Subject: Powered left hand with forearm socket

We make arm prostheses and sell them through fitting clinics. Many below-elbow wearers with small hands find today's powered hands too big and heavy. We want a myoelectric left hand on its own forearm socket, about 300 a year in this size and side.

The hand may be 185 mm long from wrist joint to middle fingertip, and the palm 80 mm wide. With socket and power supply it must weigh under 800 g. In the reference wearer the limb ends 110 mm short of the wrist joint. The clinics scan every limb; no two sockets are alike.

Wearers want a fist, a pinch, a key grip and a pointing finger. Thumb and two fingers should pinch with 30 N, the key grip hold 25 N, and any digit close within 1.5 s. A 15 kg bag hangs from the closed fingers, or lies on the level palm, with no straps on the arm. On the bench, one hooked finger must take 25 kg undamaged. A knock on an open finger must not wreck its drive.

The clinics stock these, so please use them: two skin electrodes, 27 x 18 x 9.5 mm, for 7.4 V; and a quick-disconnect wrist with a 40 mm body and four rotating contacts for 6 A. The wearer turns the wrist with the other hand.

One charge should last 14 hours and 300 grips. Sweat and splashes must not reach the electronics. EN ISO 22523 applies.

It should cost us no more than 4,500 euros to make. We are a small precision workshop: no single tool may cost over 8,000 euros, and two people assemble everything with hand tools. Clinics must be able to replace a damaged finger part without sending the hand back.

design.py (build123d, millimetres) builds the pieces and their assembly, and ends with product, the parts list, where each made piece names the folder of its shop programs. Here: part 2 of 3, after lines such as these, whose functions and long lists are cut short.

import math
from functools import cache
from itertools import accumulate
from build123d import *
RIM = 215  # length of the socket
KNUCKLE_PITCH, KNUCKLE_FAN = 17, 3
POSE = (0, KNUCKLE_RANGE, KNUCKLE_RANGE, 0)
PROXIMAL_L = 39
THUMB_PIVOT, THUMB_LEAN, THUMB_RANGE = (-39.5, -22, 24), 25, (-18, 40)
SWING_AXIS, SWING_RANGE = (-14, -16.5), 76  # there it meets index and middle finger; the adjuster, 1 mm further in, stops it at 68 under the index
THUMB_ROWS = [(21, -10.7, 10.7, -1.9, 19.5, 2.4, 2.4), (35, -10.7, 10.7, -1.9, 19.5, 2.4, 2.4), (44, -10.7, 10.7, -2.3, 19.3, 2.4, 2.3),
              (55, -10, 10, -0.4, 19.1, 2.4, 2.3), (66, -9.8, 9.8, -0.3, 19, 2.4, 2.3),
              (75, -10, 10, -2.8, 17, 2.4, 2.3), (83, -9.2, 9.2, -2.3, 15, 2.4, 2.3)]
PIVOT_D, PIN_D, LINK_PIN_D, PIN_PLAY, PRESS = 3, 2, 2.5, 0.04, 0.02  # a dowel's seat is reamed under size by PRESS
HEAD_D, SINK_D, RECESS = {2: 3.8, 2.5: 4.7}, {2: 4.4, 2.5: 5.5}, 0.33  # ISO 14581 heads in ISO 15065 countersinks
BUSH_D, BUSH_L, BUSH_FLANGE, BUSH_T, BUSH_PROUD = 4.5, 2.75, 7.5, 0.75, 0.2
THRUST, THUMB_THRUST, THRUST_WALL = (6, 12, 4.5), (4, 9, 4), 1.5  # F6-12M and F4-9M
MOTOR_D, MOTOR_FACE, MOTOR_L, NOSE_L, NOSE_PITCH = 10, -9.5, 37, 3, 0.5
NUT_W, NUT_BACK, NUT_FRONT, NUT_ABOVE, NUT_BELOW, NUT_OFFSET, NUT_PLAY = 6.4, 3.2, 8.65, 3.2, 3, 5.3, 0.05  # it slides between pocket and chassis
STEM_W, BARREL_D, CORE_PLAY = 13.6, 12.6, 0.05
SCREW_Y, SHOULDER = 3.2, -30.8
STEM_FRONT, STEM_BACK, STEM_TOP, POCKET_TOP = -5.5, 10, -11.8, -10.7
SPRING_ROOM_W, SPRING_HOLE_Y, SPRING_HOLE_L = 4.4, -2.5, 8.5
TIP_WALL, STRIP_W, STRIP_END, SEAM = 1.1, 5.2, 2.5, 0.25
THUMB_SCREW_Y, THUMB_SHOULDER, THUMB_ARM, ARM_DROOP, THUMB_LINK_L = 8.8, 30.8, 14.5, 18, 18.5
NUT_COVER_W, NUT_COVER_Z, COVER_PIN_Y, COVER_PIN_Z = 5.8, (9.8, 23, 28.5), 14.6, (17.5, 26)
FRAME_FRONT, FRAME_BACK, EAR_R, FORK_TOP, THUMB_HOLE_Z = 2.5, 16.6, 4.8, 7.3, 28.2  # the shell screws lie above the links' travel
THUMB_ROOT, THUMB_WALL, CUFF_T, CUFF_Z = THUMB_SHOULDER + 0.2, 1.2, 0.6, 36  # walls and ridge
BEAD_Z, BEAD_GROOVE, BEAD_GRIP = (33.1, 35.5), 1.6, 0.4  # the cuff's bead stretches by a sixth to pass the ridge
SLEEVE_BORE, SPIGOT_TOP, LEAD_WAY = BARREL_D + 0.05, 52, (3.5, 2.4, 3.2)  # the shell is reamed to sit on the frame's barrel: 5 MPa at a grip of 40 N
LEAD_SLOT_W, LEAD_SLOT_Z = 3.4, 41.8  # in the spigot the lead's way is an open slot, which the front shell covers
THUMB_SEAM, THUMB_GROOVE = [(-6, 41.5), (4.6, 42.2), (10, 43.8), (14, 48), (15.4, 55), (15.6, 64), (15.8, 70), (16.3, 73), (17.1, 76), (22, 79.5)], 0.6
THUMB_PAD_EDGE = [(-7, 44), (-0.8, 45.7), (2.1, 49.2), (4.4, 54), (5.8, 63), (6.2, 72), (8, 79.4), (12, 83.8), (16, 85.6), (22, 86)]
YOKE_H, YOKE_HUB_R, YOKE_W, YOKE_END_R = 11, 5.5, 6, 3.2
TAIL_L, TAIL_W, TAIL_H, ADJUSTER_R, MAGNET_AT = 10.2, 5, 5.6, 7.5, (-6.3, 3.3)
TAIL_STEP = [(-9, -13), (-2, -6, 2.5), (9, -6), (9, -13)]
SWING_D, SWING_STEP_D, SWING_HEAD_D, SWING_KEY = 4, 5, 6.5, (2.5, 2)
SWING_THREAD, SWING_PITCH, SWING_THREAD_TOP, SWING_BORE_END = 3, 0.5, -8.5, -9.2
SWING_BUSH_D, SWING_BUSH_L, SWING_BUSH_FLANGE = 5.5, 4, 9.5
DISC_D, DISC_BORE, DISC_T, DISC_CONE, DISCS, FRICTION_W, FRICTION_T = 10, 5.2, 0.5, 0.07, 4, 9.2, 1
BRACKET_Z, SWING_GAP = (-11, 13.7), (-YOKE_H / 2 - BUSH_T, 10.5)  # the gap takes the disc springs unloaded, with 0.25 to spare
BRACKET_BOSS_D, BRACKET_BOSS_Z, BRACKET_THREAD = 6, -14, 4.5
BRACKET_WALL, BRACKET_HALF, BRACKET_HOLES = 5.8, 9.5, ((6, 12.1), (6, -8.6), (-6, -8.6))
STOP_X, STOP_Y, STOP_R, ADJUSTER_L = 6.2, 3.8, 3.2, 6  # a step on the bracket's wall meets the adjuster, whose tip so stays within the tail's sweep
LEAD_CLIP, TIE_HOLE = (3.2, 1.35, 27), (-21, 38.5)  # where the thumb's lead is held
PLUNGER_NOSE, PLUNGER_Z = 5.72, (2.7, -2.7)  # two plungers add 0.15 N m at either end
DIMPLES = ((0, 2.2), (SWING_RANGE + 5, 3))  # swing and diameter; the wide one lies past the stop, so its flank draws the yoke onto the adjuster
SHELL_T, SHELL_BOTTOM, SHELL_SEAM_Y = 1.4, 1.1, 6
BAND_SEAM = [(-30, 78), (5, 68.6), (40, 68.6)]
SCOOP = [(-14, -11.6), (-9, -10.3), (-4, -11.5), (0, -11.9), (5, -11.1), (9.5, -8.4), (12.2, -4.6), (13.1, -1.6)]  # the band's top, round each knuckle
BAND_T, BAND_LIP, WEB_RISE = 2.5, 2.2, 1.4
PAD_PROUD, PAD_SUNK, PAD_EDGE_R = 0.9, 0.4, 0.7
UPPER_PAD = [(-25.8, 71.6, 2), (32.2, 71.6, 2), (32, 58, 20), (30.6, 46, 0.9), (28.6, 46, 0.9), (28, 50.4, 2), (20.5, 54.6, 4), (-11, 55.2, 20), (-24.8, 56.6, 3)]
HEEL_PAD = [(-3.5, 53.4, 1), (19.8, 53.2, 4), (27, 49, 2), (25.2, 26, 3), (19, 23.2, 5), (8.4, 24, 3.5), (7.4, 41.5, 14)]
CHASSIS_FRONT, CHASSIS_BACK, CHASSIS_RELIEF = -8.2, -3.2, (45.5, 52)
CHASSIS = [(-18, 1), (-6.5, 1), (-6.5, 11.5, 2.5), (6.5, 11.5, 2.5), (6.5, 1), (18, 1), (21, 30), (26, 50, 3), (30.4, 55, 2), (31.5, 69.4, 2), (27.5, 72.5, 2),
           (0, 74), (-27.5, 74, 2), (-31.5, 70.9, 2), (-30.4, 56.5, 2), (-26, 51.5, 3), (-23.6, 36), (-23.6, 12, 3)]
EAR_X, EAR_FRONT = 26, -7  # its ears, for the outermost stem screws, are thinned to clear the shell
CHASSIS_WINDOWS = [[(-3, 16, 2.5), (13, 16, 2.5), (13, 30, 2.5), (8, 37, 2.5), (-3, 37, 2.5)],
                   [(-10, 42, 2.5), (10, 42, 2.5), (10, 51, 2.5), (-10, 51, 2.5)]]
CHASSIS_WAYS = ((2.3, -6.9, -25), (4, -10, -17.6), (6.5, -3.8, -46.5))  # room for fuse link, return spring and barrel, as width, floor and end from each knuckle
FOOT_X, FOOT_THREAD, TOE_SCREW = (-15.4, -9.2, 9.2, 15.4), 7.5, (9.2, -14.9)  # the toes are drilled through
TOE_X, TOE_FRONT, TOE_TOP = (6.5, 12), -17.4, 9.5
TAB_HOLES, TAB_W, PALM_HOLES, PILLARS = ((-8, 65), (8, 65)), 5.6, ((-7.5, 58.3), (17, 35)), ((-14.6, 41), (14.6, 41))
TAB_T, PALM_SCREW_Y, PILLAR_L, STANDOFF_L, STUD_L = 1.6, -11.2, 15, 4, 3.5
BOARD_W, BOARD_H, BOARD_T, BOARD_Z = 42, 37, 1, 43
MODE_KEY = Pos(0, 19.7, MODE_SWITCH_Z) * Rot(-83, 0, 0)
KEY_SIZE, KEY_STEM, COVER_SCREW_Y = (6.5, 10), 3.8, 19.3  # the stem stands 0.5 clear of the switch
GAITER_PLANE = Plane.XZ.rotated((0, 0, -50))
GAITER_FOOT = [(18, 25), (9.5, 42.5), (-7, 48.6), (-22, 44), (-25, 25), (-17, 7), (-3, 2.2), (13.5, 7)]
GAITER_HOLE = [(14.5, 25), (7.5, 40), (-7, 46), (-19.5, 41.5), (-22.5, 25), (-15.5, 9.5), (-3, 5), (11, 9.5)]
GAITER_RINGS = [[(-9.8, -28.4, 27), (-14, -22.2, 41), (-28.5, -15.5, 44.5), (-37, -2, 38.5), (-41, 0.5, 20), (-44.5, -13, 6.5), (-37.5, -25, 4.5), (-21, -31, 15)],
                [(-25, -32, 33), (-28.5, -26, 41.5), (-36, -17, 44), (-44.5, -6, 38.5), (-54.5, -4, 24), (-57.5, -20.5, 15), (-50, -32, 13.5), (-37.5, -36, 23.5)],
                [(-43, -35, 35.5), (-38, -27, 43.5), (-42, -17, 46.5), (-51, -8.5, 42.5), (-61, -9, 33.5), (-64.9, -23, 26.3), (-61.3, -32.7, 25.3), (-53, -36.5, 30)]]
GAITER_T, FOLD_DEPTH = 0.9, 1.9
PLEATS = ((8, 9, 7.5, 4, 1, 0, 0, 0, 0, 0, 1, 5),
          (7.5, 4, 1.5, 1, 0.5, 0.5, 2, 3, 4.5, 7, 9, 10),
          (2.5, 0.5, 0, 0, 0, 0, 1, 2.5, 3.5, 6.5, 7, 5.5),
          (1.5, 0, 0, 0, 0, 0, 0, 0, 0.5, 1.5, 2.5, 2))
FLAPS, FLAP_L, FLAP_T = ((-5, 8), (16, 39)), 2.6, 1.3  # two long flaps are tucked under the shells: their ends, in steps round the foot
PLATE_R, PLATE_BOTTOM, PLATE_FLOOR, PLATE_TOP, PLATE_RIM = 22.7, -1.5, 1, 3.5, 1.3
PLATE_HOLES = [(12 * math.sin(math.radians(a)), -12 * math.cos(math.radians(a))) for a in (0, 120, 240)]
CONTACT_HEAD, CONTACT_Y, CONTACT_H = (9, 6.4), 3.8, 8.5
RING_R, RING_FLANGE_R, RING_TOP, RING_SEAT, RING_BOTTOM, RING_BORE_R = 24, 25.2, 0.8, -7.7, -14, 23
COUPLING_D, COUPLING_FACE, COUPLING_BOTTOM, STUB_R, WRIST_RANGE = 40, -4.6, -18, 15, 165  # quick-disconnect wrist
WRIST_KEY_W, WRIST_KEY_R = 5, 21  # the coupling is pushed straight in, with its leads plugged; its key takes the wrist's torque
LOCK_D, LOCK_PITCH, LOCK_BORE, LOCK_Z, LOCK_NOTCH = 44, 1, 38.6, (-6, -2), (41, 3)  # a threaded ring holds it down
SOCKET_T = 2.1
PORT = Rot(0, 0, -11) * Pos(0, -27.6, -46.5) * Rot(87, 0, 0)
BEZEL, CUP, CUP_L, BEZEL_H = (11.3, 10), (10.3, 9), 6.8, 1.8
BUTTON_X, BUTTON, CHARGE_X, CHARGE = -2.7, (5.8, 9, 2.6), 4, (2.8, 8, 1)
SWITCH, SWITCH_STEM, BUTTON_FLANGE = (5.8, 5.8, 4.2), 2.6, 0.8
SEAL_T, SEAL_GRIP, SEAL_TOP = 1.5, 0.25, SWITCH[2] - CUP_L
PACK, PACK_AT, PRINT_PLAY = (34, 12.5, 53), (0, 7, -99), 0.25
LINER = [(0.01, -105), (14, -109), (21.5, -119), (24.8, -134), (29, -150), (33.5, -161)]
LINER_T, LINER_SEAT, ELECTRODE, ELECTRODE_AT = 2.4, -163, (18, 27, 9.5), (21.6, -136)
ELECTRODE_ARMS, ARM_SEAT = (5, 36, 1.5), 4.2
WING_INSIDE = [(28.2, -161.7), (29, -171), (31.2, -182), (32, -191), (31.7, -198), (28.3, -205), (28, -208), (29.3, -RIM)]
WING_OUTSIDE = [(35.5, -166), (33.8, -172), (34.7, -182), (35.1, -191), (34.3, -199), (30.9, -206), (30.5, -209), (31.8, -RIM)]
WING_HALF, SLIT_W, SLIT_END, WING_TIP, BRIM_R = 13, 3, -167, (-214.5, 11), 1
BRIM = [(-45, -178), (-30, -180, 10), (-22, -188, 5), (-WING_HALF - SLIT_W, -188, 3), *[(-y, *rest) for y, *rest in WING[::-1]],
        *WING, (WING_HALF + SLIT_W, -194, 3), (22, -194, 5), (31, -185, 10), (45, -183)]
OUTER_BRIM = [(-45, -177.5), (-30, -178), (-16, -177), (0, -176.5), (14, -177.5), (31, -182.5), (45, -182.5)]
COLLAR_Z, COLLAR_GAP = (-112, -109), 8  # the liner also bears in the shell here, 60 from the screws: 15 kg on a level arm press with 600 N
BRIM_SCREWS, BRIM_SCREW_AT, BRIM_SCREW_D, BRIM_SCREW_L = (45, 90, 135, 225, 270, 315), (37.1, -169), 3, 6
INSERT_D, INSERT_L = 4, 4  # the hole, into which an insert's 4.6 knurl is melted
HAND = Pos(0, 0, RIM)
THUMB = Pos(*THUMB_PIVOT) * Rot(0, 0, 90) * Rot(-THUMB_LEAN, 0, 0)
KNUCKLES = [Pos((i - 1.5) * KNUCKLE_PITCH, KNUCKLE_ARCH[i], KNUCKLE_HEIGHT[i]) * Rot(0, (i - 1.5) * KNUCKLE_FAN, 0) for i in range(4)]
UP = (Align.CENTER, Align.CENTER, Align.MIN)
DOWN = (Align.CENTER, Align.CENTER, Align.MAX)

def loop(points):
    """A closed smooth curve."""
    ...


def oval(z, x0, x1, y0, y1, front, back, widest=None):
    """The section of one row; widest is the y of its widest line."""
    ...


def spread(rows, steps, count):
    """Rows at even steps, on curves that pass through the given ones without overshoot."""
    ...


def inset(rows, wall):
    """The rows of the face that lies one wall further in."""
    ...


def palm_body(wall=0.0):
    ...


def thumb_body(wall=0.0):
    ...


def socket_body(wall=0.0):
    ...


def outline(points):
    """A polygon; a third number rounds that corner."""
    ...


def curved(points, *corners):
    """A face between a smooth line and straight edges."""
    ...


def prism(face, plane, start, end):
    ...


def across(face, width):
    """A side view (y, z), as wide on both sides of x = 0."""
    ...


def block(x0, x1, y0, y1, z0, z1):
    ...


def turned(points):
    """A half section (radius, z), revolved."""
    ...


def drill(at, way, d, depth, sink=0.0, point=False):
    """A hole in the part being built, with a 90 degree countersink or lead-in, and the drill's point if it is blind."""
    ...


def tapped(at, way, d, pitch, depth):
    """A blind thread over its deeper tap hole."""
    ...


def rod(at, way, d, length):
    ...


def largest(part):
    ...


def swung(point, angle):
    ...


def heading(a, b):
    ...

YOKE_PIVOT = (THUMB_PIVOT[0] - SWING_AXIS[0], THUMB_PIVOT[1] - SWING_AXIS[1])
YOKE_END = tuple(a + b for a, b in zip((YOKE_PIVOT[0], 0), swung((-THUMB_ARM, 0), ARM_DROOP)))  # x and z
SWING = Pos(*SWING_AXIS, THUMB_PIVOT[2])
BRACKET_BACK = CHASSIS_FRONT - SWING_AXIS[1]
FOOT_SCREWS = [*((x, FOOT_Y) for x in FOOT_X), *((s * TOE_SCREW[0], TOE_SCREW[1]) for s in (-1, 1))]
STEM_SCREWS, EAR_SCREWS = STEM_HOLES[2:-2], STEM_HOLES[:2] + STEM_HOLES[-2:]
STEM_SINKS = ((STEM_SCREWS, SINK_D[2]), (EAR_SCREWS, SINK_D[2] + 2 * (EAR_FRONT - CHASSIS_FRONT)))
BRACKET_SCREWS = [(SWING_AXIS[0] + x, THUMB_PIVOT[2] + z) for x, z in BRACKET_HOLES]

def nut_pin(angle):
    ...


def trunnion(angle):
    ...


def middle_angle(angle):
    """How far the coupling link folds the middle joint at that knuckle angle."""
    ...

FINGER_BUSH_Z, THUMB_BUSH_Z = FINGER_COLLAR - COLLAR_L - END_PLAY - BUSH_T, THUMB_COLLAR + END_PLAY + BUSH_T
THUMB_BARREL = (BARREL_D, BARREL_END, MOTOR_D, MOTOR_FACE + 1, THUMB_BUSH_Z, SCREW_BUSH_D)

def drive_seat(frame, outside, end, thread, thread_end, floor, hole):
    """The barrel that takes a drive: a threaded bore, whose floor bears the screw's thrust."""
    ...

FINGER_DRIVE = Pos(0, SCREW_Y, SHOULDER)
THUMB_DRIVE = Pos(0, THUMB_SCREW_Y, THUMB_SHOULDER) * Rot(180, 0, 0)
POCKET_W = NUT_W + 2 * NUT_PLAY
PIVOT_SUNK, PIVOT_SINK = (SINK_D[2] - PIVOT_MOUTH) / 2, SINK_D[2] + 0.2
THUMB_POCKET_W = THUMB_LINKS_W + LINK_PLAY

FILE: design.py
# ---- Thumb

def make_thumb_frame():
    with BuildPart() as frame:
        with BuildSketch(Plane.YZ):
            Circle(EAR_R)
            add(outline([swung((EAR_R, 0), 146), swung((EAR_R, 0), -38), (13.5, 9.5, 3), (FRAME_BACK, 11, 2), (FRAME_BACK, THUMB_SHOULDER),
                         (FRAME_FRONT, THUMB_SHOULDER), (FRAME_FRONT, 12.3, 5)]))
        extrude(amount=STEM_W / 2, both=True)
        top = THUMB_SHOULDER - THRUST_WALL
        with BuildSketch(Plane.XZ.offset(NUT_BACK + NUT_PLAY - THUMB_SCREW_Y)):  # the nut's pocket
            with Locations((0, top - 20)):
                RectangleRounded(THUMB_POCKET_W, 40, 1.6)
        extrude(amount=-20, mode=Mode.SUBTRACT)
        with BuildSketch(Plane.XZ):  # the fork over the yoke
            with Locations((0, FORK_TOP - 10)):
                SlotCenterToCenter(20, POCKET_W, rotation=90)
        extrude(amount=20, both=True, mode=Mode.SUBTRACT)
        drive_seat(THUMB_DRIVE, *THUMB_BARREL)
        for s in (1, -1):
            drill((s * STEM_W / 2, 0, 0), (-s, 0, 0), PIVOT_D, 4, sink=PIVOT_SINK)
        drill((STEM_W / 2, THUMB_SCREW_Y, THUMB_HOLE_Z), (-1, 0, 0), 2, STEM_W)
        for z in COVER_PIN_Z:
            drill((STEM_W / 2, COVER_PIN_Y, z), (-1, 0, 0), PIN_D - PRESS, STEM_W, sink=PIN_D + 0.4)
    return frame.part


def make_nut_cover():
    """It closes the pocket behind the thumb's nut. Its stem lies between the links, and its head between the frame's walls."""
    (bottom, neck, top), stem, head = NUT_COVER_Z, NUT_COVER_W / 2, THUMB_POCKET_W / 2 - NUT_PLAY
    half = [(stem, bottom, 0.5), (stem, neck, 1.6), (head, neck), (head, top, 1.6)]
    with BuildPart() as cover:
        with BuildSketch(Plane.XZ.offset(-FRAME_BACK)):
            add(outline([*half, *[(-x, *rest) for x, *rest in half[::-1]]]))
        extrude(amount=FRAME_BACK - THUMB_SCREW_Y - NUT_BACK - NUT_PLAY)
        for x, z in zip((stem, head), COVER_PIN_Z):
            drill((x, COVER_PIN_Y, z), (-1, 0, 0), PIN_D + PIN_PLAY, 2 * x, sink=PIN_D + 0.4)
    return cover.part


def make_thumb_yoke():
    """Its origin is on the swing axis, level with the thumb's pivot."""
    x, y = YOKE_PIVOT
    (end, drop), back, front = YOKE_END, y + YOKE_W / 2, y - YOKE_W / 2
    tail = [swung(p, -SWING_RANGE) for p in ((TAIL_L, -TAIL_W / 2), (TAIL_L, TAIL_W / 2), (0, TAIL_W / 2))]
    with BuildPart() as yoke:
        with BuildSketch() as plan:
            Circle(YOKE_HUB_R)
            add(outline([(0, 4.5), (-4.5, BRACKET_WALL), (-8.8, BRACKET_WALL, 0.6), (-11.5, back, 4), (end - 4, back), (end - 4, front),
                         (-2, front, 4), (*tail[0], 0.6), (*tail[1], 0.6), tail[2]]))  # heel: the lateral stop; tail: carries the adjuster
            fillet([plan.vertices().sort_by_distance(p)[0] for p in ((4.1, -3.6, 0), (-2, 5.1, 0))], 2.1)
        extrude(amount=YOKE_H, both=True)
        with BuildSketch(Plane.XZ):
            with Locations(YOKE_END):
                Circle(YOKE_END_R)
            upper, lower = ((end + a, drop + b) for a, b in (swung((0, YOKE_END_R), 23), swung((0, -YOKE_END_R), 5)))
            add(outline([upper, (x + 1, YOKE_H / 2), (12, YOKE_H / 2), (12, -YOKE_H / 2), (x + 7, -YOKE_H / 2), lower]))
        extrude(amount=15, both=True, mode=Mode.INTERSECT)
        for s in (1, -1):
            add(prism(outline(TAIL_STEP), Plane.XY, s * TAIL_H / 2, s * YOKE_H), mode=Mode.SUBTRACT)
            drill((0, 0, s * YOKE_H / 2), (0, 0, -s), SWING_BUSH_D, YOKE_H, sink=SWING_BUSH_D + 0.6)
            drill((x, y + s * YOKE_W / 2, 0), (0, -s, 0), BUSH_FLANGE + 0.2, BUSH_T - BUSH_PROUD)
            drill((x, y + s * (YOKE_W / 2 - BUSH_T + BUSH_PROUD), 0), (0, -s, 0), BUSH_D, YOKE_W, sink=BUSH_D + 0.5)
        drill((end, front, drop), (0, 1, 0), PIN_D + PIN_PLAY, YOKE_W, sink=PIN_D + 0.4)
        drill((*MAGNET_AT, YOKE_H / 2), (0, 0, -1), 3.1, 1)
        drill((*swung((ADJUSTER_R, 3), -SWING_RANGE), 0), (*swung((0, -1), -SWING_RANGE), 0), 3, 13.5)
        for angle, d in DIMPLES:
            for z in PLUNGER_Z:
                add(Plane((*swung((0, YOKE_HUB_R), -angle), z), z_dir=(*swung((0, 1), -angle), 0))
                    * turned([(0, -d / 2), (d / 2 + 0.2, 0.2), (0, 0.2)]), mode=Mode.SUBTRACT)
    return yoke.part


DISC_Z = YOKE_H / 2 + BUSH_T + FRICTION_T
DISC_H = DISC_T + DISC_CONE
SWING_SHOULDER, SWING_STEP_Z = DISC_Z + DISCS * DISC_H, DISC_Z - 0.6


def make_swing_pin():
    """A shoulder screw: its thread sets the disc springs, its step guides them, and shank and head stand in the bracket's lugs."""
    tip, top, (key, deep), thread = BRACKET_BOSS_Z, BRACKET_Z[1], SWING_KEY, SWING_THREAD / 2
    shank, step, head = ((d - PIN_PLAY) / 2 for d in (SWING_D, SWING_STEP_D, SWING_HEAD_D))
    with BuildPart() as pin:
        add(turned([(0, tip), (thread - 0.35, tip), (thread, tip + 0.35), (thread, SWING_THREAD_TOP), (shank - 0.3, SWING_THREAD_TOP), (shank, SWING_THREAD_TOP + 0.3),
                    (shank, SWING_STEP_Z), (step - 0.2, SWING_STEP_Z), (step, SWING_STEP_Z + 0.2), (step, SWING_SHOULDER), (head, SWING_SHOULDER), (head, top), (0, top)]))
        drill((0, 0, top), (0, 0, -1), key, deep, point=True)
        with BuildSketch(Plane.XY.offset(top)):
            RegularPolygon(key / 2 + 0.01, 6, major_radius=False)
        extrude(amount=-deep, mode=Mode.SUBTRACT)
    return pin.part


def make_swing_bush():
    """Its origin is under the flange, whose face is the thumb's brake."""
    bore, r, flange, end = SWING_D / 2, (SWING_BUSH_D + PRESS) / 2, SWING_BUSH_FLANGE / 2, BUSH_T - SWING_BUSH_L
    with BuildPart() as bush:
        add(turned([(bore, BUSH_T), (flange, BUSH_T), (flange, 0), (r, 0), (r, end + 0.3), (r - 0.3, end), (bore, end)]))
    return bush.part


def make_friction_plate():
    """Its straight edge lies against the bracket's wall, so that it cannot turn."""
    r, back = FRICTION_W / 2, BRACKET_WALL - 0.05
    with BuildPart() as plate:
        with BuildSketch():
            Circle(r)
            add(outline([(-r, 0), (r, 0), (r, back, 0.5), (-r, back, 0.5)]))
            Circle(SWING_STEP_D / 2, mode=Mode.SUBTRACT)
        extrude(amount=FRICTION_T / 2, both=True)
    return plate.part


def make_thumb_bracket():
    (bottom, top), (low, high) = BRACKET_Z, SWING_GAP
    with BuildPart() as bracket:
        with BuildSketch(Plane.XY.offset(bottom)):
            add(outline([(-BRACKET_HALF, BRACKET_BACK), (-BRACKET_HALF, 0, 2), (-2.5, -4.8, 3), (2.3, -4.8, 4), (BRACKET_HALF, 3.2, 2), (BRACKET_HALF, BRACKET_BACK)]))
        extrude(amount=top - bottom)
        add(block(-12, 12, -8, STOP_Y, low, high), mode=Mode.SUBTRACT)
        with BuildSketch(Plane.XZ.offset(-BRACKET_WALL)):
            add(outline([(-12, low), (STOP_X, low, STOP_R), (STOP_X, high, STOP_R), (-12, high)]))
        extrude(amount=BRACKET_WALL - STOP_Y, mode=Mode.SUBTRACT)
        add(rod((0, 0, bottom), (0, 0, -1), BRACKET_BOSS_D, bottom - BRACKET_BOSS_Z))
        drill((0, 0, top), (0, 0, -1), SWING_HEAD_D, top, sink=SWING_HEAD_D + 0.6)
        drill((0, 0, 0), (0, 0, -1), SWING_D, -SWING_BORE_END)
        drill((0, 0, 0), (0, 0, -1), SWING_D - 0.2, 0.7 - SWING_BORE_END, point=True)
        drill((0, 0, 0), (0, 0, -1), SWING_THREAD, -BRACKET_BOSS_Z)
        drill((*MAGNET_AT, top), (0, 0, -1), 3.1, top)  # Hall switch
        for z in PLUNGER_Z:
            drill((0, BRACKET_BACK, z), (0, -1, 0), 4.1, 4)
        for x, z in BRACKET_HOLES:
            tapped((x, BRACKET_BACK, z), (0, -1, 0), 2, 0.4, BRACKET_THREAD)
    return bracket.part


@cache
def thumb_hull():
    """Both thumb shells as one, stepped in under the pad."""
    pad = across(curved([(y + SEAM, z - SEAM) for y, z in THUMB_PAD_EDGE], (22, 99), (-7, 99)), 30)
    return thumb_body() - (pad - thumb_body(THUMB_WALL)) - thumb_body(THUMB_WALL + 1)


def thumb_front_zone(gap):
    return across(curved([(y + gap, z - gap) for y, z in THUMB_SEAM], (22, 99), (-6, 99)), 30)


def make_thumb_back():
    hull, root = thumb_hull(), THUMB_ROOT
    with BuildPart() as shell:
        add(hull)
        add(thumb_body(THUMB_WALL + 0.3) & block(-15, 15, -6, 25, CUFF_Z, SPIGOT_TOP))
        add(thumb_front_zone(SEAM), mode=Mode.SUBTRACT)
        add(thumb_body(THUMB_WALL + 0.5) & block(-15, 15, -6, 25, THUMB_HOLE_Z, THUMB_SEAM[0][1] - 0.8))
        add(thumb_body(THUMB_WALL + 1.2) & block(-15, 15, -6, 25, CUFF_Z, SPIGOT_TOP))  # the front shell is bonded over this spigot
        add(block(-15, 15, -6, 25, 0, CUFF_Z) - thumb_body(CUFF_T), mode=Mode.SUBTRACT)  # the gaiter's cuff is stretched over a ridge
        add(block(-15, 15, -6, 25, BEAD_Z[0] - 0.1, CUFF_Z) - thumb_body(BEAD_GROOVE), mode=Mode.SUBTRACT)  # and its bead drops in behind
        add(block(-15, 15, -6, 25, 0, root), mode=Mode.SUBTRACT)
        for s in (1, -1):  # tabs down the frame's sides
            add(block(*sorted((s * STEM_W / 2, s * 8.8)), THUMB_SCREW_Y - 3.3, THUMB_SCREW_Y + 3.3, THUMB_HOLE_Z - 3.3, CUFF_Z))
            drill((s * 8.8, THUMB_SCREW_Y, THUMB_HOLE_Z), (-s, 0, 0), 2.2, 3, sink=SINK_D[2])
        x, y, z = LEAD_CLIP
        add(block(x - 2.4, x + 2.4, -2, FRAME_FRONT - 0.1, z - 2, root + 1.5) & thumb_body(CUFF_T + 0.1))
        add(rod((x, y, z - 3), (0, 0, 1), 2.15, 10) + block(x - 0.8, x + 0.8, y, 3, z - 3, z + 7), mode=Mode.SUBTRACT)
        drill((0, THUMB_SCREW_Y, root), (0, 0, 1), SLEEVE_BORE, SPIGOT_TOP + 1 - root, sink=SLEEVE_BORE + 0.6)
        x, y, d = LEAD_WAY
        drill((x, y, root), (0, 0, 1), d, SPIGOT_TOP + 1 - root)
        with BuildSketch(Plane.XY.offset(LEAD_SLOT_Z)):
            with Locations((x, y)):
                Rectangle(2 * d, LEAD_SLOT_W, rotation=heading((0, THUMB_SCREW_Y), (x, y)))
        extrude(amount=SPIGOT_TOP + 1 - LEAD_SLOT_Z, mode=Mode.SUBTRACT)
    return shell.part


def make_thumb_front():
    hull = thumb_hull()
    with BuildPart() as shell:
        add(hull)
        add(thumb_front_zone(SEAM - 0.05), mode=Mode.INTERSECT)
        add(thumb_front_zone(1) - thumb_front_zone(-THUMB_GROOVE) - thumb_body(0.5), mode=Mode.SUBTRACT)  # the seam's groove
        add(block(-4.6, 4.6, 13, 16.3, 56, 72.5), mode=Mode.SUBTRACT)
    return shell.part


def thumb_pad_zone():
    return across(curved(THUMB_PAD_EDGE, (22, 99), (-7, 99)), 30)


def make_thumb_pad():
    with BuildPart() as pad:
        add(thumb_body())
        add(thumb_pad_zone(), mode=Mode.INTERSECT)
        add(thumb_body(THUMB_WALL), mode=Mode.SUBTRACT)
    return pad.part


RING_POINTS = 48


def along(points):
    """Even steps round the closed curve through eight points, from the fifth, at the back of the hand."""
    curve = loop(points).edge().geom_adaptor()
    return [Vector(curve.Value((4 + 8 * k / RING_POINTS) % 8)) for k in range(RING_POINTS)]


def on_palm(points, wall):
    rays = [Axis(GAITER_PLANE.from_local_coords((p.X, p.Y, 60)), -GAITER_PLANE.z_dir) for p in along(points)]
    return [palm_body(wall).find_intersection_points(ray)[0][0] for ray in rays]


def round_thumb(z, radius):
    points = []
    for k in range(RING_POINTS):
        angle = math.radians(115 + 360 * k / RING_POINTS)
        c, s = math.sin(angle), -math.cos(angle)
        r = radius * (abs(c) ** 2.4 + abs(s) ** 2.4) ** (-1 / 2.4)
        points.append((THUMB * Pos(r * c, 8.8 + r * s, z)).position)
    return points


@cache
def gaiter_rings():
    """The outer and the inner face's rings, from the foot on the palm to the cuff, with a valley after each fold."""
    folds = [along(ring) for ring in GAITER_RINGS] + [round_thumb(27.5, 11.5)]
    seat = [((a + c) / 2, (b + d) / 2) for (a, b), (c, d) in zip(GAITER_FOOT, GAITER_HOLE)]
    rings = [on_palm(GAITER_FOOT, -GAITER_T), on_palm(seat, -GAITER_T), on_palm(GAITER_HOLE, -GAITER_T - 0.25)]
    for a, b, depth in zip(folds, folds[1:], (FOLD_DEPTH, FOLD_DEPTH, FOLD_DEPTH / 2)):
        between = [p + (q - p) * 0.64 for p, q in zip(a, b)]
        middle = sum(between, Vector()) / RING_POINTS
        rings += [a, [p + (middle - p).normalized() * depth * math.tanh((u - v).length / 10) ** 3 for p, u, v in zip(between, a, b)]]
    rings += [folds[-1], round_thumb(32, 10.8), round_thumb(CUFF_Z - 0.1, 10.7)]
    lines, crests, pleats = [], (2, 3, 5, 7, 9), list(zip(*PLEATS))
    middles = [sum(ring, Vector()) / RING_POINTS for ring in rings]
    for line, depths in zip(zip(*rings), spread([*pleats, pleats[0]], [1] * len(pleats), RING_POINTS + 1)):
        stations = [0, *accumulate((b - a).length for a, b in zip(line, line[1:]))]
        curve = Edge.make_spline(list(line), parameters=stations).geom_adaptor()
        points = list(line[:2])
        for i, j, depth in zip(crests, crests[1:], depths):
            a, b, chord, inward = stations[i], stations[j], (line[j] - line[i]).normalized(), middles[i] + middles[j] - line[i] - line[j]
            inward, steep = (inward - chord * inward.dot(chord)).normalized(), math.tanh(3 * depth / (b - a))
            for u in (k / 10 for k in range(10)):  # round at crest and root, steep between
                point = Vector(curve.Value(a + (b - a) * (u + steep * math.sin(4 * math.pi * u) / (4 * math.pi))))
                points.append(point + inward * depth * math.sin(math.pi * u) ** 2)
        points += [Vector(curve.Value(a + (b - a) * k / 2)) for a, b in zip(stations[-3:], stations[-2:]) for k in range(2)]
        lines.append([*points, line[-1]])
    outer, inner = list(zip(*lines)), []
    for j, ring in enumerate(outer):
        ways = [q - p for p, q in zip(outer[max(j - 1, 0)], outer[min(j + 1, len(outer) - 1)])]
        inner.append([p + ways[k].cross(ring[(k + 1) % RING_POINTS] - ring[k - 1]).normalized() * GAITER_T for k, p in enumerate(ring)])
    return outer, inner


@cache
def gaiter_faces():
    """Outside, cuff, inside and foot, lofted round the wall's sections."""
    sections = []
    for lines in zip(*(zip(*rings) for rings in gaiter_rings())):
        out, back = (Edge.make_spline(list(line), parameters=list(range(len(line)))) for line in (lines[0], lines[1][::-1]))
        sections.append(Wire([out, Edge.make_line(out @ 1, back @ 0), back]))
    outside, cuff, inside = Shell.make_loft([*sections, sections[0]]).faces()
    rims = [face.edges().sort_by(SortBy.LENGTH)[-1] for face in (outside, inside)]
    return outside, cuff, inside, Face.make_surface_from_curves(*(rim if rim.is_forward else rim.reversed() for rim in rims))


def gaiter_prism(points):
    return prism(Face(loop(points)), GAITER_PLANE, 9, 45)


@cache
def gaiter_flaps():
    lines = [on_palm(points, wall) for points, wall in ((GAITER_HOLE, -GAITER_T), (GAITER_HOLE, SHELL_T), (GAITER_HOLE, SHELL_T + FLAP_T), (GAITER_FOOT, SHELL_T))]
    sections = []
    for root, edge, heel, foot in zip(*lines):
        out = (foot - edge).normalized()
        down = heel - edge - out * (heel - edge).dot(out)
        tip = edge + out * FLAP_L
        sections.append(Wire.make_polygon([root - out * 0.1, edge - out * 0.1, tip, tip + down * 0.8, heel - out * 1.5, root - out * 1.5]))
    return [Solid.make_loft([sections[k] for k in range(first, last + 1)]) for first, last in FLAPS]


@cache
def gaiter_bead():
    """Inside the cuff; it is stretched into the thumb's groove."""
    outside, inside = (oval(BEAD_Z[0], *inset(THUMB_ROWS, wall)[0][1:]) for wall in (GAITER_T / 2, BEAD_GROOVE + BEAD_GRIP))
    return THUMB * Solid.extrude(Face(outside, [inside]), (0, 0, BEAD_Z[1] - BEAD_Z[0]))


def make_gaiter():
    faces, flaps, bead = gaiter_faces(), gaiter_flaps(), gaiter_bead()
    with BuildPart() as gaiter:
        add(Solid(Shell(faces)))
        add([*flaps, bead])
    return gaiter.part


# ---- Palm

def make_chassis():
    with BuildPart() as chassis:
        with BuildSketch(Plane.XZ.offset(-CHASSIS_BACK)):
            add(outline(CHASSIS))
            for window in CHASSIS_WINDOWS:
                add(outline(window), mode=Mode.SUBTRACT)
        extrude(amount=CHASSIS_BACK - CHASSIS_FRONT)
        add(block(-40, 40, STEM_FRONT, 0, *CHASSIS_RELIEF), mode=Mode.SUBTRACT)
        for s in (1, -1):
            add(block(*sorted(s * x for x in TOE_X), TOE_FRONT, CHASSIS_FRONT, PLATE_FLOOR, TOE_TOP))
            for faces in ((CHASSIS_FRONT, EAR_FRONT), (STEM_FRONT, CHASSIS_BACK)):
                add(block(*sorted((s * EAR_X, s * 40)), *faces, 0, 80), mode=Mode.SUBTRACT)
        for knuckle in KNUCKLES:  # a groove lines up each knuckle's stem
            add(knuckle * block(-STEM_W / 2 - 0.03, STEM_W / 2 + 0.03, STEM_FRONT, 0, -38, -10), mode=Mode.SUBTRACT)
            for width, floor, end in CHASSIS_WAYS:
                with BuildSketch(Plane(knuckle * Pos(0, floor, end / 2) * Rot(-90, 0, 0))):
                    SlotOverall(-end, width, rotation=90)
                extrude(amount=10, mode=Mode.SUBTRACT)
        for screws, sink in STEM_SINKS:
            for x, z in screws:
                drill((x, CHASSIS_FRONT, z), (0, 1, 0), 2.2, 5, sink=sink)
        for x, z in (*TAB_HOLES, *PALM_HOLES, *PILLARS):
            drill((x, CHASSIS_FRONT, z), (0, 1, 0), 2, 5)
        for x, z in BRACKET_SCREWS:
            drill((x, CHASSIS_BACK, z), (0, -1, 0), 2.2, 5, sink=SINK_D[2])
        for z in PLUNGER_Z:
            drill((SWING_AXIS[0], CHASSIS_FRONT, THUMB_PIVOT[2] + z), (0, 1, 0), 4, 5)
        drill((TIE_HOLE[0], CHASSIS_FRONT, TIE_HOLE[1]), (0, 1, 0), 3.2, 5)
        for x, y in FOOT_SCREWS:
            tapped((x, y, PLATE_FLOOR), (0, 0, 1), 2.5, 0.45, FOOT_THREAD)
    return chassis.part


def chassis_room():
    """What the band leaves free round the chassis."""
    face = Face(outline(CHASSIS).outer_wire().offset_2d(PRINT_PLAY))
    return prism(face, Plane.XZ, -CHASSIS_BACK - PRINT_PLAY, PRINT_PLAY - CHASSIS_FRONT).cut(
        *(block(*sorted((s * (EAR_X + PRINT_PLAY), s * 40)), -20, EAR_FRONT - PRINT_PLAY, 0, 80) for s in (1, -1)))


def below_band(gap):
    return across(outline([*[(y, z - gap) for y, z in BAND_SEAM], (40, -20), (-30, -20)]), 100)

def scoop(wall):
    """All that lies above the band: one trough through the four knuckles, whose front rises to a web between them."""
    def side(rise):
        line = [(y + wall * max(y, 0) / 12, z - wall + rise * (y < -5)) for y, z in SCOOP]
        return Plane.YZ * curved(line, (22, SCOOP[-1][1] - wall - 2), (22, 10), (-14, 10)).outer_wire()

    pivots = [tuple(k.position) for k in (KNUCKLES[0] * Pos(-KNUCKLE_PITCH, 0, 0), *KNUCKLES, KNUCKLES[-1] * Pos(KNUCKLE_PITCH, 0, 0))]
    return Solid.make_loft([Pos(*p) * side(WEB_RISE * (k in (6, 10, 14))) for k, p in enumerate(spread(pivots, [KNUCKLE_PITCH] * 5, 21))])


def make_knuckle_band():
    with BuildPart() as band:
        add(palm_body() & block(-50, 50, -30, 30, 55, 95))
        add(scoop(0), mode=Mode.SUBTRACT)
        add(below_band(0) - palm_body(SHELL_T + 0.1), mode=Mode.SUBTRACT)  # the lip that both shells close over
        add(below_band(BAND_LIP), mode=Mode.SUBTRACT)
        add(below_band(0) & block(-50, 50, -30, -2, 0, 90), mode=Mode.SUBTRACT)
        add((palm_body(BAND_T) & block(-50, 50, -30, 30, 50, 80)) - scoop(1.2), mode=Mode.SUBTRACT)
        add(chassis_room(), mode=Mode.SUBTRACT)
        for x, z in TAB_HOLES:
            add(block(x - TAB_W / 2, x + TAB_W / 2, CHASSIS_FRONT - TAB_T, CHASSIS_FRONT, z - TAB_W / 2, 74.5))
            drill((x, CHASSIS_FRONT - TAB_T, z), (0, 1, 0), 2.2, 2, sink=SINK_D[2])
        for knuckle in KNUCKLES:
            add(knuckle * block(-STEM_W / 2 - 0.2, STEM_W / 2 + 0.2, STEM_FRONT - 0.2, STEM_BACK + 0.2, -30, 0), mode=Mode.SUBTRACT)
            add(knuckle * block(-SPRING_ROOM_W / 2, SPRING_ROOM_W / 2, -8.6, 0, -14, 0), mode=Mode.SUBTRACT)
    return largest(band.part)


@cache
def palm_hull():
    return ((palm_body() & below_band(0.15)) - block(-50, 50, -50, 50, -10, SHELL_BOTTOM)) - palm_body(SHELL_T) - gaiter_prism(GAITER_HOLE)


def back_zone(gap):
    """The back cover's share of the palm; under the gaiter its edge steps forward."""
    return block(-50, 50, SHELL_SEAM_Y - gap, 50, -5, 90) + block(-50, 0, -4 - gap, 20, -5, 41 + gap)


def pad_prism(points, more=0.0):
    face = outline(points)
    return prism(Face(face.outer_wire().offset_2d(more)) if more else face, Plane.XZ, 0, 40)


def make_palm_shell():
    hull = palm_hull()
    with BuildPart() as shell:
        add(hull)
        add(back_zone(0.1), mode=Mode.SUBTRACT)
        for pad in (UPPER_PAD, HEEL_PAD):
            add(pad_prism(pad, 0.15) - palm_body(PAD_SUNK), mode=Mode.SUBTRACT)
        for x, z in PALM_HOLES:  # screwed under the pads
            add(rod((x, CHASSIS_FRONT, z), (0, -1, 0), 6.6, 20) & palm_body(SHELL_T - 0.4))
            drill((x, PALM_SCREW_Y, z), (0, 1, 0), 2.2, 4, sink=SINK_D[2])
            drill((x, PALM_SCREW_Y, z), (0, -1, 0), SINK_D[2] + 0.1, 15)
        for x, z in STEM_SCREWS[2:-2]:  # a driver reaches the two inner fingers through these
            drill((x, CHASSIS_FRONT, z), (0, -1, 0), HEAD_D[2] + 0.5, 8)
    return largest(shell.part)


BOARD_Y = CHASSIS_BACK + PILLAR_L


def make_back_cover():
    hull = palm_hull()
    with BuildPart() as cover:
        add(hull)
        add(back_zone(-0.1), mode=Mode.INTERSECT)
        for x0, x1, z0 in ((20, 40, 24), (-40, -20, 48)):  # lips inside the palm shell's edge
            root = block(x0, x1, SHELL_SEAM_Y + 0.3, SHELL_SEAM_Y + 2.5, z0, 54) & palm_body(SHELL_T - 0.4)
            add(root - palm_body(BAND_T))
            add((block(x0, x1, SHELL_SEAM_Y - 2, SHELL_SEAM_Y + 1, z0 + 0.5, 53.5) & palm_body(SHELL_T + 0.1)) - palm_body(BAND_T - 0.1))
        for x, z in PILLARS:
            add(rod((x, BOARD_Y + BOARD_T + STANDOFF_L, z), (0, 1, 0), 6.4, 10) & palm_body(SHELL_T - 0.4))
            drill((x, COVER_SCREW_Y, z), (0, -1, 0), 2.2, 4, sink=SINK_D[2])
            drill((x, COVER_SCREW_Y, z), (0, 1, 0), SINK_D[2] + 0.1, 5)
        with BuildSketch(Plane(MODE_KEY)):
            Ellipse(KEY_SIZE[0] + 1, KEY_SIZE[1] + 1)
        extrude(amount=-1.2)
        with BuildSketch(Plane(MODE_KEY)):
            Ellipse(KEY_SIZE[0] + 0.15, KEY_SIZE[1] + 0.15)
        extrude(amount=3, mode=Mode.SUBTRACT)
        drill(MODE_KEY.position, -Plane(MODE_KEY).z_dir, 9, 3)
    return largest(cover.part)


def pad_plug(points):
    """A pad's face and rounded edge, solid to the palm's middle."""
    with BuildPart() as plug:
        add(palm_body(-PAD_PROUD))
        add(pad_prism(points), mode=Mode.INTERSECT)
        fillet(plug.faces().filter_by(GeomType.BSPLINE)[0].edges(), PAD_EDGE_R)
    return plug.part


def palm_pad(points):
    plug = pad_plug(points)
    with BuildPart() as pad:
        add(plug)
        add(palm_body(PAD_SUNK), mode=Mode.SUBTRACT)
    return pad.part


def make_upper_pad():
    return palm_pad(UPPER_PAD)


def make_heel_pad():
    return palm_pad(HEEL_PAD)


def make_mode_key():
    """A membrane whose stem stands over the board's grip switch."""
    with BuildPart() as key:
        with BuildSketch():
            Ellipse(*KEY_SIZE)
        extrude(amount=0.8)
        add(turned([(0, -KEY_STEM), (1.1, -KEY_STEM), (1.6, 0), (3.4, 0.6), (3, 1.2), (0, 1.2)]))
    return key.part


def make_control_board():
    with BuildPart() as board:
        with BuildSketch():
            RectangleRounded(BOARD_W, BOARD_H, 1.5)
            with Locations(*[(x, z - BOARD_Z) for x, z in PILLARS]):
                Circle(1.1, mode=Mode.SUBTRACT)
        extrude(amount=BOARD_T)
    return board.part


# ---- Wrist and socket

def make_wrist_plate():
    with BuildPart() as plate:
        add(turned([(0, PLATE_BOTTOM), (PLATE_R, PLATE_BOTTOM), (PLATE_R, PLATE_TOP), (PLATE_R - PLATE_RIM, PLATE_TOP),
                    (PLATE_R - PLATE_RIM, PLATE_FLOOR), (0, PLATE_FLOOR)]))
        with BuildSketch():
            with Locations((0, CONTACT_Y)):
                RectangleRounded(CONTACT_HEAD[0] + 0.2, CONTACT_HEAD[1] + 0.2, 1.7)
        extrude(amount=5, both=True, mode=Mode.SUBTRACT)
        for x, y in PLATE_HOLES:
            drill((x, y, PLATE_FLOOR), (0, 0, -1), 2.7, 4, sink=SINK_D[2.5])
        for x, y in FOOT_SCREWS:
            drill((x, y, PLATE_BOTTOM), (0, 0, 1), 2.7, 4, sink=SINK_D[2.5])
    return plate.part


RING_OUTSIDE = [(22, RING_BOTTOM), (22.5, RING_BOTTOM + 0.5), (22.5, -10), (RING_R - 0.5, -10), (RING_R, -9.5), (RING_R, 0), (RING_FLANGE_R, 0), (RING_FLANGE_R, RING_TOP)]


def make_socket_ring():
    core, run_out = (LOCK_D - LOCK_PITCH) / 2, RING_SEAT + 1.5 * LOCK_PITCH
    with BuildPart() as ring:
        add(turned([*RING_OUTSIDE, (RING_BORE_R + 0.3, RING_TOP), (RING_BORE_R, RING_TOP - 0.3), (RING_BORE_R, LOCK_Z[1]), (LOCK_D / 2, LOCK_Z[1]),
                    (LOCK_D / 2, run_out), (core, run_out), (core, RING_SEAT), (COUPLING_D / 2, RING_SEAT), (COUPLING_D / 2, RING_BOTTOM)]))
        add(block(0, WRIST_KEY_R, -WRIST_KEY_W / 2, WRIST_KEY_W / 2, RING_BOTTOM, RING_SEAT), mode=Mode.SUBTRACT)
    return ring.part


def make_lock_ring():
    """A peg spanner takes it by the two notches."""
    with BuildPart() as ring:
        with BuildSketch(Plane.XY.offset(LOCK_Z[0])):
            Circle(LOCK_D / 2)
            Circle(LOCK_BORE / 2, mode=Mode.SUBTRACT)
            Rectangle(*LOCK_NOTCH, mode=Mode.SUBTRACT)
        extrude(amount=LOCK_Z[1] - LOCK_Z[0])
    return ring.part


def sector(r0, r1, z0, z1, middle, angle):
    return Rot(0, 0, middle - angle / 2) * Solid.revolve(Plane.XZ * outline([(r0, z0), (r1, z0), (r1, z1), (r0, z1)]), angle, Axis.Z)


def make_wrist_insert():
    """The coupling's socket half, with its ring of lock balls and the lug at which the hand releases."""
    r, bore = COUPLING_D / 2 - 0.03, STUB_R + 0.03
    with BuildPart() as insert:
        add(turned([(6, COUPLING_BOTTOM), (r - 1, COUPLING_BOTTOM), (r - 1, RING_BOTTOM - 1), (r, RING_BOTTOM), (r, RING_SEAT), (r + 1.3, RING_SEAT),
                    (r + 1.3, LOCK_Z[0]), (r - 1, LOCK_Z[0]), (r - 1, COUPLING_FACE), (bore + 0.6, COUPLING_FACE), (bore, COUPLING_FACE - 0.6), (bore, -15.5), (6, -15.5)]))
        add(block(r - 1, WRIST_KEY_R - 0.1, 0.02 - WRIST_KEY_W / 2, WRIST_KEY_W / 2 - 0.02, RING_BOTTOM, RING_SEAT))
        with Locations((0, 0, -9)), PolarLocations(STUB_R + 0.5, 12, start_angle=15):
            Sphere(1.5)
        add(sector(11, 14, -15.5, -14.2, 90, 180 - WRIST_RANGE))
    return insert.part


def make_wrist_stub():
    """The coupling's hand half, with the ball groove and the detent ring."""
    with BuildPart() as stub:
        add(turned([(6.05, -14), (STUB_R - 0.6, -14), (STUB_R, -13.4), (STUB_R, COUPLING_FACE), (19, COUPLING_FACE), (19, PLATE_BOTTOM),
                    (9.05, PLATE_BOTTOM), (9.05, PLATE_BOTTOM - 1), (6.05, PLATE_BOTTOM - 1)]))
        with Locations((0, 0, -9)):
            Torus(STUB_R + 0.5, 1.56, mode=Mode.SUBTRACT)
        with Locations((0, 0, -13)), PolarLocations(STUB_R, 24):
            Box(1.6, 1.6, 3, mode=Mode.SUBTRACT)
        add(sector(11, 14, -15.3, -14, -90, 180 - WRIST_RANGE))
        for x, y in PLATE_HOLES:
            drill((x, y, PLATE_BOTTOM), (0, 0, -1), 2.5, 5)
    return stub.part


def make_contact_bushing():
    """The hand's half of the four-pole coaxial contact; its head carries the socket for the board's lead."""
    with BuildPart() as bushing:
        add(turned([(2.53, -14), (6, -14), (6, PLATE_BOTTOM - 1), (9, PLATE_BOTTOM - 1), (9, PLATE_BOTTOM), (0, PLATE_BOTTOM), (0, -4), (2.53, -4)]))
        with BuildSketch(Plane.XY.offset(PLATE_BOTTOM)):
            with Locations((0, CONTACT_Y)):
                RectangleRounded(*CONTACT_HEAD, 1.6)
        extrude(amount=CONTACT_H - PLATE_BOTTOM)
    return bushing.part


PLUG_BOTTOM = COUPLING_BOTTOM - 6.5


def make_contact_plug():
    with BuildPart() as plug:
        add(turned([(0, PLUG_BOTTOM), (13, PLUG_BOTTOM), (13, COUPLING_BOTTOM), (6, COUPLING_BOTTOM), (6, -15.5), (2.5, -15.5), (2.5, -5.5), (2, -5), (0, -5)]))
        with Locations(*[(0, 0, z) for z in (-7.4, -9.6, -11.8)]):
            Torus(2.5, 0.2, mode=Mode.SUBTRACT)
    return plug.part


PAST_ELBOW = [(45, -RIM - 10), (-45, -RIM - 10)]
BRIM_SEATS = [Rot(0, 0, a) * Pos(BRIM_SCREW_AT[0], 0, BRIM_SCREW_AT[1]) * Rot(0, 90, 0) for a in BRIM_SCREWS]
ELECTRODES = [Rot(0, 0, a) * Pos(0, -ELECTRODE_AT[0], ELECTRODE_AT[1]) * Rot(76, 0, 0) for a in (0, 180)]


def make_outer_socket():
    skin, room = socket_body(), socket_body(SOCKET_T)
    (w, t, h), (_, y, z) = PACK, PACK_AT
    side = w / 2 + PRINT_PLAY
    with BuildPart() as socket:
        add(skin)
        fillet(socket.edges().group_by(Axis.Z)[-1], 0.9)
        for depth, more in ((-8.5, 7.5), (-3.6, 4.6), (-1.2, 2), (0, 0.3)):  # the swell round the receptacle
            with BuildSketch(Plane(PORT).offset(depth)):
                Ellipse(BEZEL[0] + more * 0.75, BEZEL[1] + more * 2)
        loft()
        rails = [block(*sorted((s * (w / 2 - 2), s * 40)), y - t / 2 - 1.7, y + t / 2 + 1.7, z + 15, z + h + 1.7) for s in (1, -1)]
        add(room.cut(block(-40, 40, -40, 40, RING_BOTTOM, 1), *rails), mode=Mode.SUBTRACT)
        add(block(-side, side, y - t / 2 - PRINT_PLAY, y + t / 2 + PRINT_PLAY, z, z + h + PRINT_PLAY), mode=Mode.SUBTRACT)
        add(block(-40, 40, y - t / 2 + 1.5, y + t / 2 - 1.5, z, z + h + 3) & socket_body(SOCKET_T + 0.3), mode=Mode.SUBTRACT)
        tongue = [(0, 18), (0, 0), (-1, 0), (-1, -1), (0.4, -3.5), (1.5, -3.5), (1.5, 18)]
        for s in (1, -1):  # two tongues snap under the pack
            add(block(*sorted((s * side, s * (side + 2))), y - t / 2 - 1, y + t / 2 + 1, z + 15, z + 20))
            add(prism(outline([(s * (side + a), z + b) for a, b in tongue]), Plane.XZ, -y - 3, -y + 3))
        for seat in ELECTRODES:  # a rib keeps each electrode on its seats
            add(seat * block(-2, 2, -9, 9, ELECTRODE[2] - 0.6 + PRINT_PLAY, 20) & socket_body(SOCKET_T / 2))
        add(turned([(0, 1), (RING_R + 0.1, 1), (RING_R + 0.1, -10.2), (22.6, -10.2), (22.6, -15), (0, -15)]), mode=Mode.SUBTRACT)
        with BuildSketch(Plane(PORT)):
            Ellipse(CUP[0] + 0.2, CUP[1] + 0.2)
        extrude(amount=-9, mode=Mode.SUBTRACT)
        add(across(curved(OUTER_BRIM, *PAST_ELBOW), 100), mode=Mode.SUBTRACT)
        for seat in BRIM_SEATS:
            drill(seat.position, Plane(seat).z_dir, 2 * BRIM_SCREW_D + 0.2, 1)
            drill(seat.position, -Plane(seat).z_dir, BRIM_SCREW_D + 0.4, 4)
    return socket.part


def make_inner_socket():
    room = socket_body(SOCKET_T + 0.05)
    behind_wings = Solid.revolve(Plane.YZ * curved(WING_OUTSIDE, (40, -RIM), (40, WING_OUTSIDE[0][1])), 360, Axis.Z)
    with BuildPart() as liner:
        with BuildSketch(Plane.XZ):
            with BuildLine():
                outer = Spline([(0, LINER[0][1]), *LINER[1:], (36, LINER_SEAT - 2)], tangents=((1, 0), (0.6, -1)))
                inner = Spline([(0, LINER[0][1] - LINER_T), (12.8, -111.2), *[(r - LINER_T, z - 0.7) for r, z in LINER[2:-1]], *WING_INSIDE],
                               tangents=((1, 0), (0.45, -0.9)), tangent_scalars=(1, 1))
                Polyline(outer @ 1, (36, -RIM), inner @ 1)
                Line(outer @ 0, inner @ 0)
            make_face()
        revolve(axis=Axis.Z)
        collar = turned([(13, COLLAR_Z[1]), (36, COLLAR_Z[1]), (36, COLLAR_Z[0]), (16, COLLAR_Z[0])])
        add(collar - block(-COLLAR_GAP / 2, COLLAR_GAP / 2, -40, 40, -RIM, 0))  # the gaps pass the electrodes' leads
        add(room, mode=Mode.INTERSECT)
        for seat in ELECTRODES:
            add(seat * block(-3.5, 3.5, -ELECTRODE_ARMS[1] / 2, ELECTRODE_ARMS[1] / 2, ARM_SEAT - 1.8, ARM_SEAT))
            with BuildSketch(Plane(seat)):
                RectangleRounded(ELECTRODE[0] + 2 * PRINT_PLAY, ELECTRODE[1] + 2 * PRINT_PLAY, 3)
            extrude(amount=8, both=True, mode=Mode.SUBTRACT)
        for seat in BRIM_SEATS:
            drill(seat.position, -Plane(seat).z_dir, INSERT_D, BRIM_SCREW_L + 0.7)
        add(across(outline([*BRIM, *PAST_ELBOW]), 100), mode=Mode.SUBTRACT)
        add(behind_wings & block(-40, 40, -WING_HALF - SLIT_W / 2, WING_HALF + SLIT_W / 2, -RIM, 0), mode=Mode.SUBTRACT)
        inside = liner.faces().sort_by(SortBy.AREA)[-1]
        fillet(inside.edges().filter_by(lambda edge: (edge @ 0.5).Z < SLIT_END + 0.1), BRIM_R)
    return liner.part


def make_receptacle():
    with BuildPart() as bezel:
        for z, less in ((0, 0), (0.7, 0.35), (1.4, 1.5), (BEZEL_H, 3.4)):
            with BuildSketch(Plane.XY.offset(z)):
                Ellipse(BEZEL[0] - less, BEZEL[1] - less)
        loft()
        with BuildSketch():
            Ellipse(*CUP)
            Ellipse(CUP[0] - 1, CUP[1] - 1, mode=Mode.SUBTRACT)
        extrude(amount=-CUP_L)
        with BuildSketch():  # the seal's ledge
            Ellipse(CUP[0] - 0.5, CUP[1] - 0.5)
            Ellipse(CUP[0] - 1.7, CUP[1] - 1.7, mode=Mode.SUBTRACT)
        extrude(amount=SEAL_TOP)
        with BuildSketch():
            for x, (w, h, r) in ((BUTTON_X, BUTTON), (CHARGE_X, CHARGE)):
                with Locations((x, 0)):
                    RectangleRounded(w + 2 * PRINT_PLAY, h + 2 * PRINT_PLAY, r + PRINT_PLAY)
        extrude(amount=3, mode=Mode.SUBTRACT)
    return bezel.part


def make_port_seal():
    """Squeezed in the cup and round switch and charging socket, it keeps water off the board and lets the lamps shine through."""
    with BuildPart() as seal:
        with BuildSketch():
            Ellipse(CUP[0] - 1 + SEAL_GRIP, CUP[1] - 1 + SEAL_GRIP)
            for x, (w, h, r) in ((BUTTON_X, (*SWITCH[:2], 0.3)), (CHARGE_X, CHARGE)):
                with Locations((x, 0)):
                    RectangleRounded(w - SEAL_GRIP, h - SEAL_GRIP, r, mode=Mode.SUBTRACT)
        extrude(amount=SEAL_T)
    return seal.part


def make_power_button():
    with BuildPart() as button:
        with BuildSketch():
            RectangleRounded(*BUTTON)
        extrude(amount=BEZEL_H + 1.1)
        fillet(button.edges().group_by(Axis.Z)[-1], 1)
        with BuildSketch():
            RectangleRounded(BUTTON[0] + 1.6, BUTTON[1] + 1.6, BUTTON[2] + 0.8)
        extrude(amount=-BUTTON_FLANGE)
    return button.part


def make_power_board():
    with BuildPart() as board:
        with BuildSketch():
            Ellipse(CUP[0] - 0.1, CUP[1] - 0.1)
        extrude(amount=BOARD_T)
    return board.part


def make_power_switch():
    with BuildPart() as switch:
        Box(*SWITCH, align=UP)
        with Locations((0, 0, 1)):
            Box(SWITCH_STEM + 0.1, SWITCH_STEM + 0.1, SWITCH[2], align=UP, mode=Mode.SUBTRACT)
    return switch.part


def make_switch_plunger():
    with BuildPart() as plunger:
        Box(SWITCH_STEM, SWITCH_STEM, SWITCH[2] - 1, align=DOWN)
    return plunger.part


def make_charging_socket():
    with BuildPart() as socket:
        with BuildSketch():
            RectangleRounded(*CHARGE)
        extrude(amount=CUP_L + BEZEL_H - 0.5)
        for y in (-1.3, 1.3):
            drill((0, y, CUP_L + BEZEL_H - 0.5), (0, 0, -1), 1.4, 0.3)
    return socket.part


def make_battery():
    with BuildPart() as pack:
        Box(*PACK, align=UP)
        fillet(pack.edges().filter_by(Axis.Z), 1)
    return pack.part


def make_electrode():
    with BuildPart() as electrode:
        with BuildSketch():
            RectangleRounded(*ELECTRODE[:2], 3)
        extrude(amount=ELECTRODE[2] - 0.6)
        with BuildSketch():
            with GridLocations(1, 9, 1, 3):
                RectangleRounded(12, 4.5, 1.5)
        extrude(amount=-0.6)
        with Locations((0, 0, ARM_SEAT)):  # suspension arms
            Box(*ELECTRODE_ARMS, align=UP)
    return electrode.part


# ---- Standard parts

def six_lobes(d):
    with BuildSketch(mode=Mode.PRIVATE) as recess:
        Circle(0.44 * d)
        with PolarLocations(0.48 * d, 6):
            Circle(0.17 * d, mode=Mode.SUBTRACT)
    return recess.face()


def make_screw(d, length, sink=None):
    """ISO 14581 countersunk screw with a six-lobe recess; its origin is on top of the head, which lies flush in a countersink of that diameter."""
    head, high, recess = HEAD_D[d] / 2, ((sink or SINK_D[d]) - d) / 2, six_lobes(d)
    rim = [(head, 0)] if sink else [(head, 0), (head, head - SINK_D[d] / 2)]
    with BuildPart() as screw:
        add(turned([(0, 0), *rim, (d / 2, -high), (d / 2, 0.2 - length), (d / 2 - 0.2, -length), (0, -length)]))
        extrude(recess, amount=-RECESS * d, mode=Mode.SUBTRACT)
    return screw.part


def make_brim_screw():
    """ISO 7380 button head screw; its origin is under the head."""
    r = BRIM_SCREW_D / 2
    with BuildPart() as screw:
        with BuildSketch(Plane.XZ):
            with BuildLine():
                crown = RadiusArc((1.15, 1.65), (2.85, 0.25), 3)
                Polyline(crown @ 1, (2.85, 0), (r, 0), (r, 0.35 - BRIM_SCREW_L), (r - 0.35, -BRIM_SCREW_L), (0, -BRIM_SCREW_L), (0, 1.65), crown @ 0)
            make_face()
        revolve(axis=Axis.Z)
        with BuildSketch(Plane.XY.offset(0.6)):
            RegularPolygon(1, 6, major_radius=False)
        extrude(amount=2, mode=Mode.SUBTRACT)
    return screw.part


def make_disc_spring():
    """As fitted; its inner edge stands on z = 0."""
    with BuildPart() as disc:
        add(turned([(DISC_BORE / 2, 0), (DISC_D / 2, DISC_CONE), (DISC_D / 2, DISC_CONE + DISC_T), (DISC_BORE / 2, DISC_T)]))
    return disc.part


def make_dowel(d, length):
    with BuildPart() as pin:
        Cylinder(d / 2, length, align=UP)
        chamfer(pin.edges().filter_by(GeomType.CIRCLE), min(d, length) / 10)
    return pin.part


def make_set_screw(d, length, key):
    with BuildPart() as screw:
        Cylinder(d / 2, length, align=DOWN)
        chamfer(screw.edges().sort_by(Axis.Z)[0], 0.12 * d)
        with BuildSketch():
            RegularPolygon(key / 2, 6, major_radius=False)
        extrude(amount=-0.55 * d, mode=Mode.SUBTRACT)
    return screw.part


def make_bush(bore, outside, length, flange):
    """Its origin is under the flange."""
    with BuildPart() as bush:
        add(turned([(bore / 2 + 0.02, BUSH_T), (flange / 2, BUSH_T), (flange / 2, 0), (outside / 2, 0), (outside / 2, BUSH_T - length + 0.3),
                    (outside / 2 - 0.2, BUSH_T - length), (bore / 2 + 0.02, BUSH_T - length)]))
    return bush.part


def make_standoff(length):
    with BuildPart() as standoff:
        with BuildSketch():
            RegularPolygon(1.6, 6, major_radius=False, rotation=30)
        extrude(amount=length)
        Cylinder(1, STUD_L, align=DOWN)
        drill((0, 0, length), (0, 0, -1), 2, STUD_L - 0.5)
    return standoff.part


def make_threaded_insert():
    with BuildPart() as insert:
        add(turned([(BRIM_SCREW_D / 2, 0), (INSERT_D / 2, 0), (INSERT_D / 2, 0.3 - INSERT_L), (INSERT_D / 2 - 0.2, -INSERT_L), (BRIM_SCREW_D / 2, -INSERT_L)]))
    return insert.part


def make_ball_plunger():
    with BuildPart() as plunger:
        add(turned([(1.23, 0), (1.68, 0), (2, -0.32), (2, -8.68), (1.68, -9), (0, -9), (0, -5.5), (1.3, -5.5), (1.3, -0.15), (1.23, -0.15)]))
        add(block(-3, 3, -0.3, 0.3, -9, -8.3), mode=Mode.SUBTRACT)
    return plunger.part


def make_plunger_ball():
    with BuildPart() as ball:
        with Locations((0, 0, -0.45)):
            Sphere(1.25)
    return ball.part


# ---- Places

BASES = [HAND * k for k in KNUCKLES]
PROXIMALS = [k * Rot(a, 0, 0) for k, a in zip(BASES, POSE)]
DISTALS = [p * Pos(0, 0, PROXIMAL_L) * Rot(middle_angle(a), 0, 0) for p, a in zip(PROXIMALS, POSE)]
THUMB_AT, SWING_AT, PORT_AT = HAND * THUMB, HAND * SWING, HAND * PORT
DRIVES = [*(k * FINGER_DRIVE for k in BASES), THUMB_AT * THUMB_DRIVE]
THRUSTS = [*DRIVES[:4], DRIVES[4] * Pos(0, 0, MOTOR_FACE) * Rot(180, 0, 0)]
SCREW_BUSHES = [*(d * Pos(0, 0, FINGER_BUSH_Z) for d in DRIVES[:4]), DRIVES[4] * Pos(0, 0, THUMB_BUSH_Z) * Rot(180, 0, 0)]
NUTS = [*(k * Pos(0, SCREW_Y, nut_pin(a)[1]) for k, a in zip(BASES, POSE)), THUMB_AT * Pos(0, *trunnion(0)) * Rot(180, 0, 0)]
BOARD_AT = HAND * Pos(0, BOARD_Y, BOARD_Z) * Rot(0, 0, 180) * Rot(90, 0, 0)
PLUNGERS = [SWING_AT * Pos(0, PLUNGER_NOSE, z) * Rot(90, 0, 0) for z in PLUNGER_Z]
FRONT, BACK = Rot(90, 0, 0), Rot(-90, 0, 0)  # a screw's head looks that way


def sides(place, x):
    """Both ends of a pivot, looking outward."""
    return [place * Pos(s * x, 0, 0) * Rot(0, 90 * s, 0) for s in (-1, 1)]


def crosswise(place, at, length=0):
    return place * Pos(-length / 2, *at) * Rot(0, 90, 0)


def spanning(place, a, b):
    """A flat link from a to b in a digit's side view."""
    return place * Location(Plane((0, *a), x_dir=(0, b[0] - a[0], b[1] - a[1]), z_dir=(1, 0, 0)))


def at(place, *point):
    return [round(v, 4) for v in (place * Pos(*point)).position]


def way(place, *direction):
    return [round(v, 6) for v in ((place * Pos(*direction)).position - place.position).normalized()]


def copies(name, first, count=1):
    return [f"{name}-{k}" for k in range(first, first + count)]
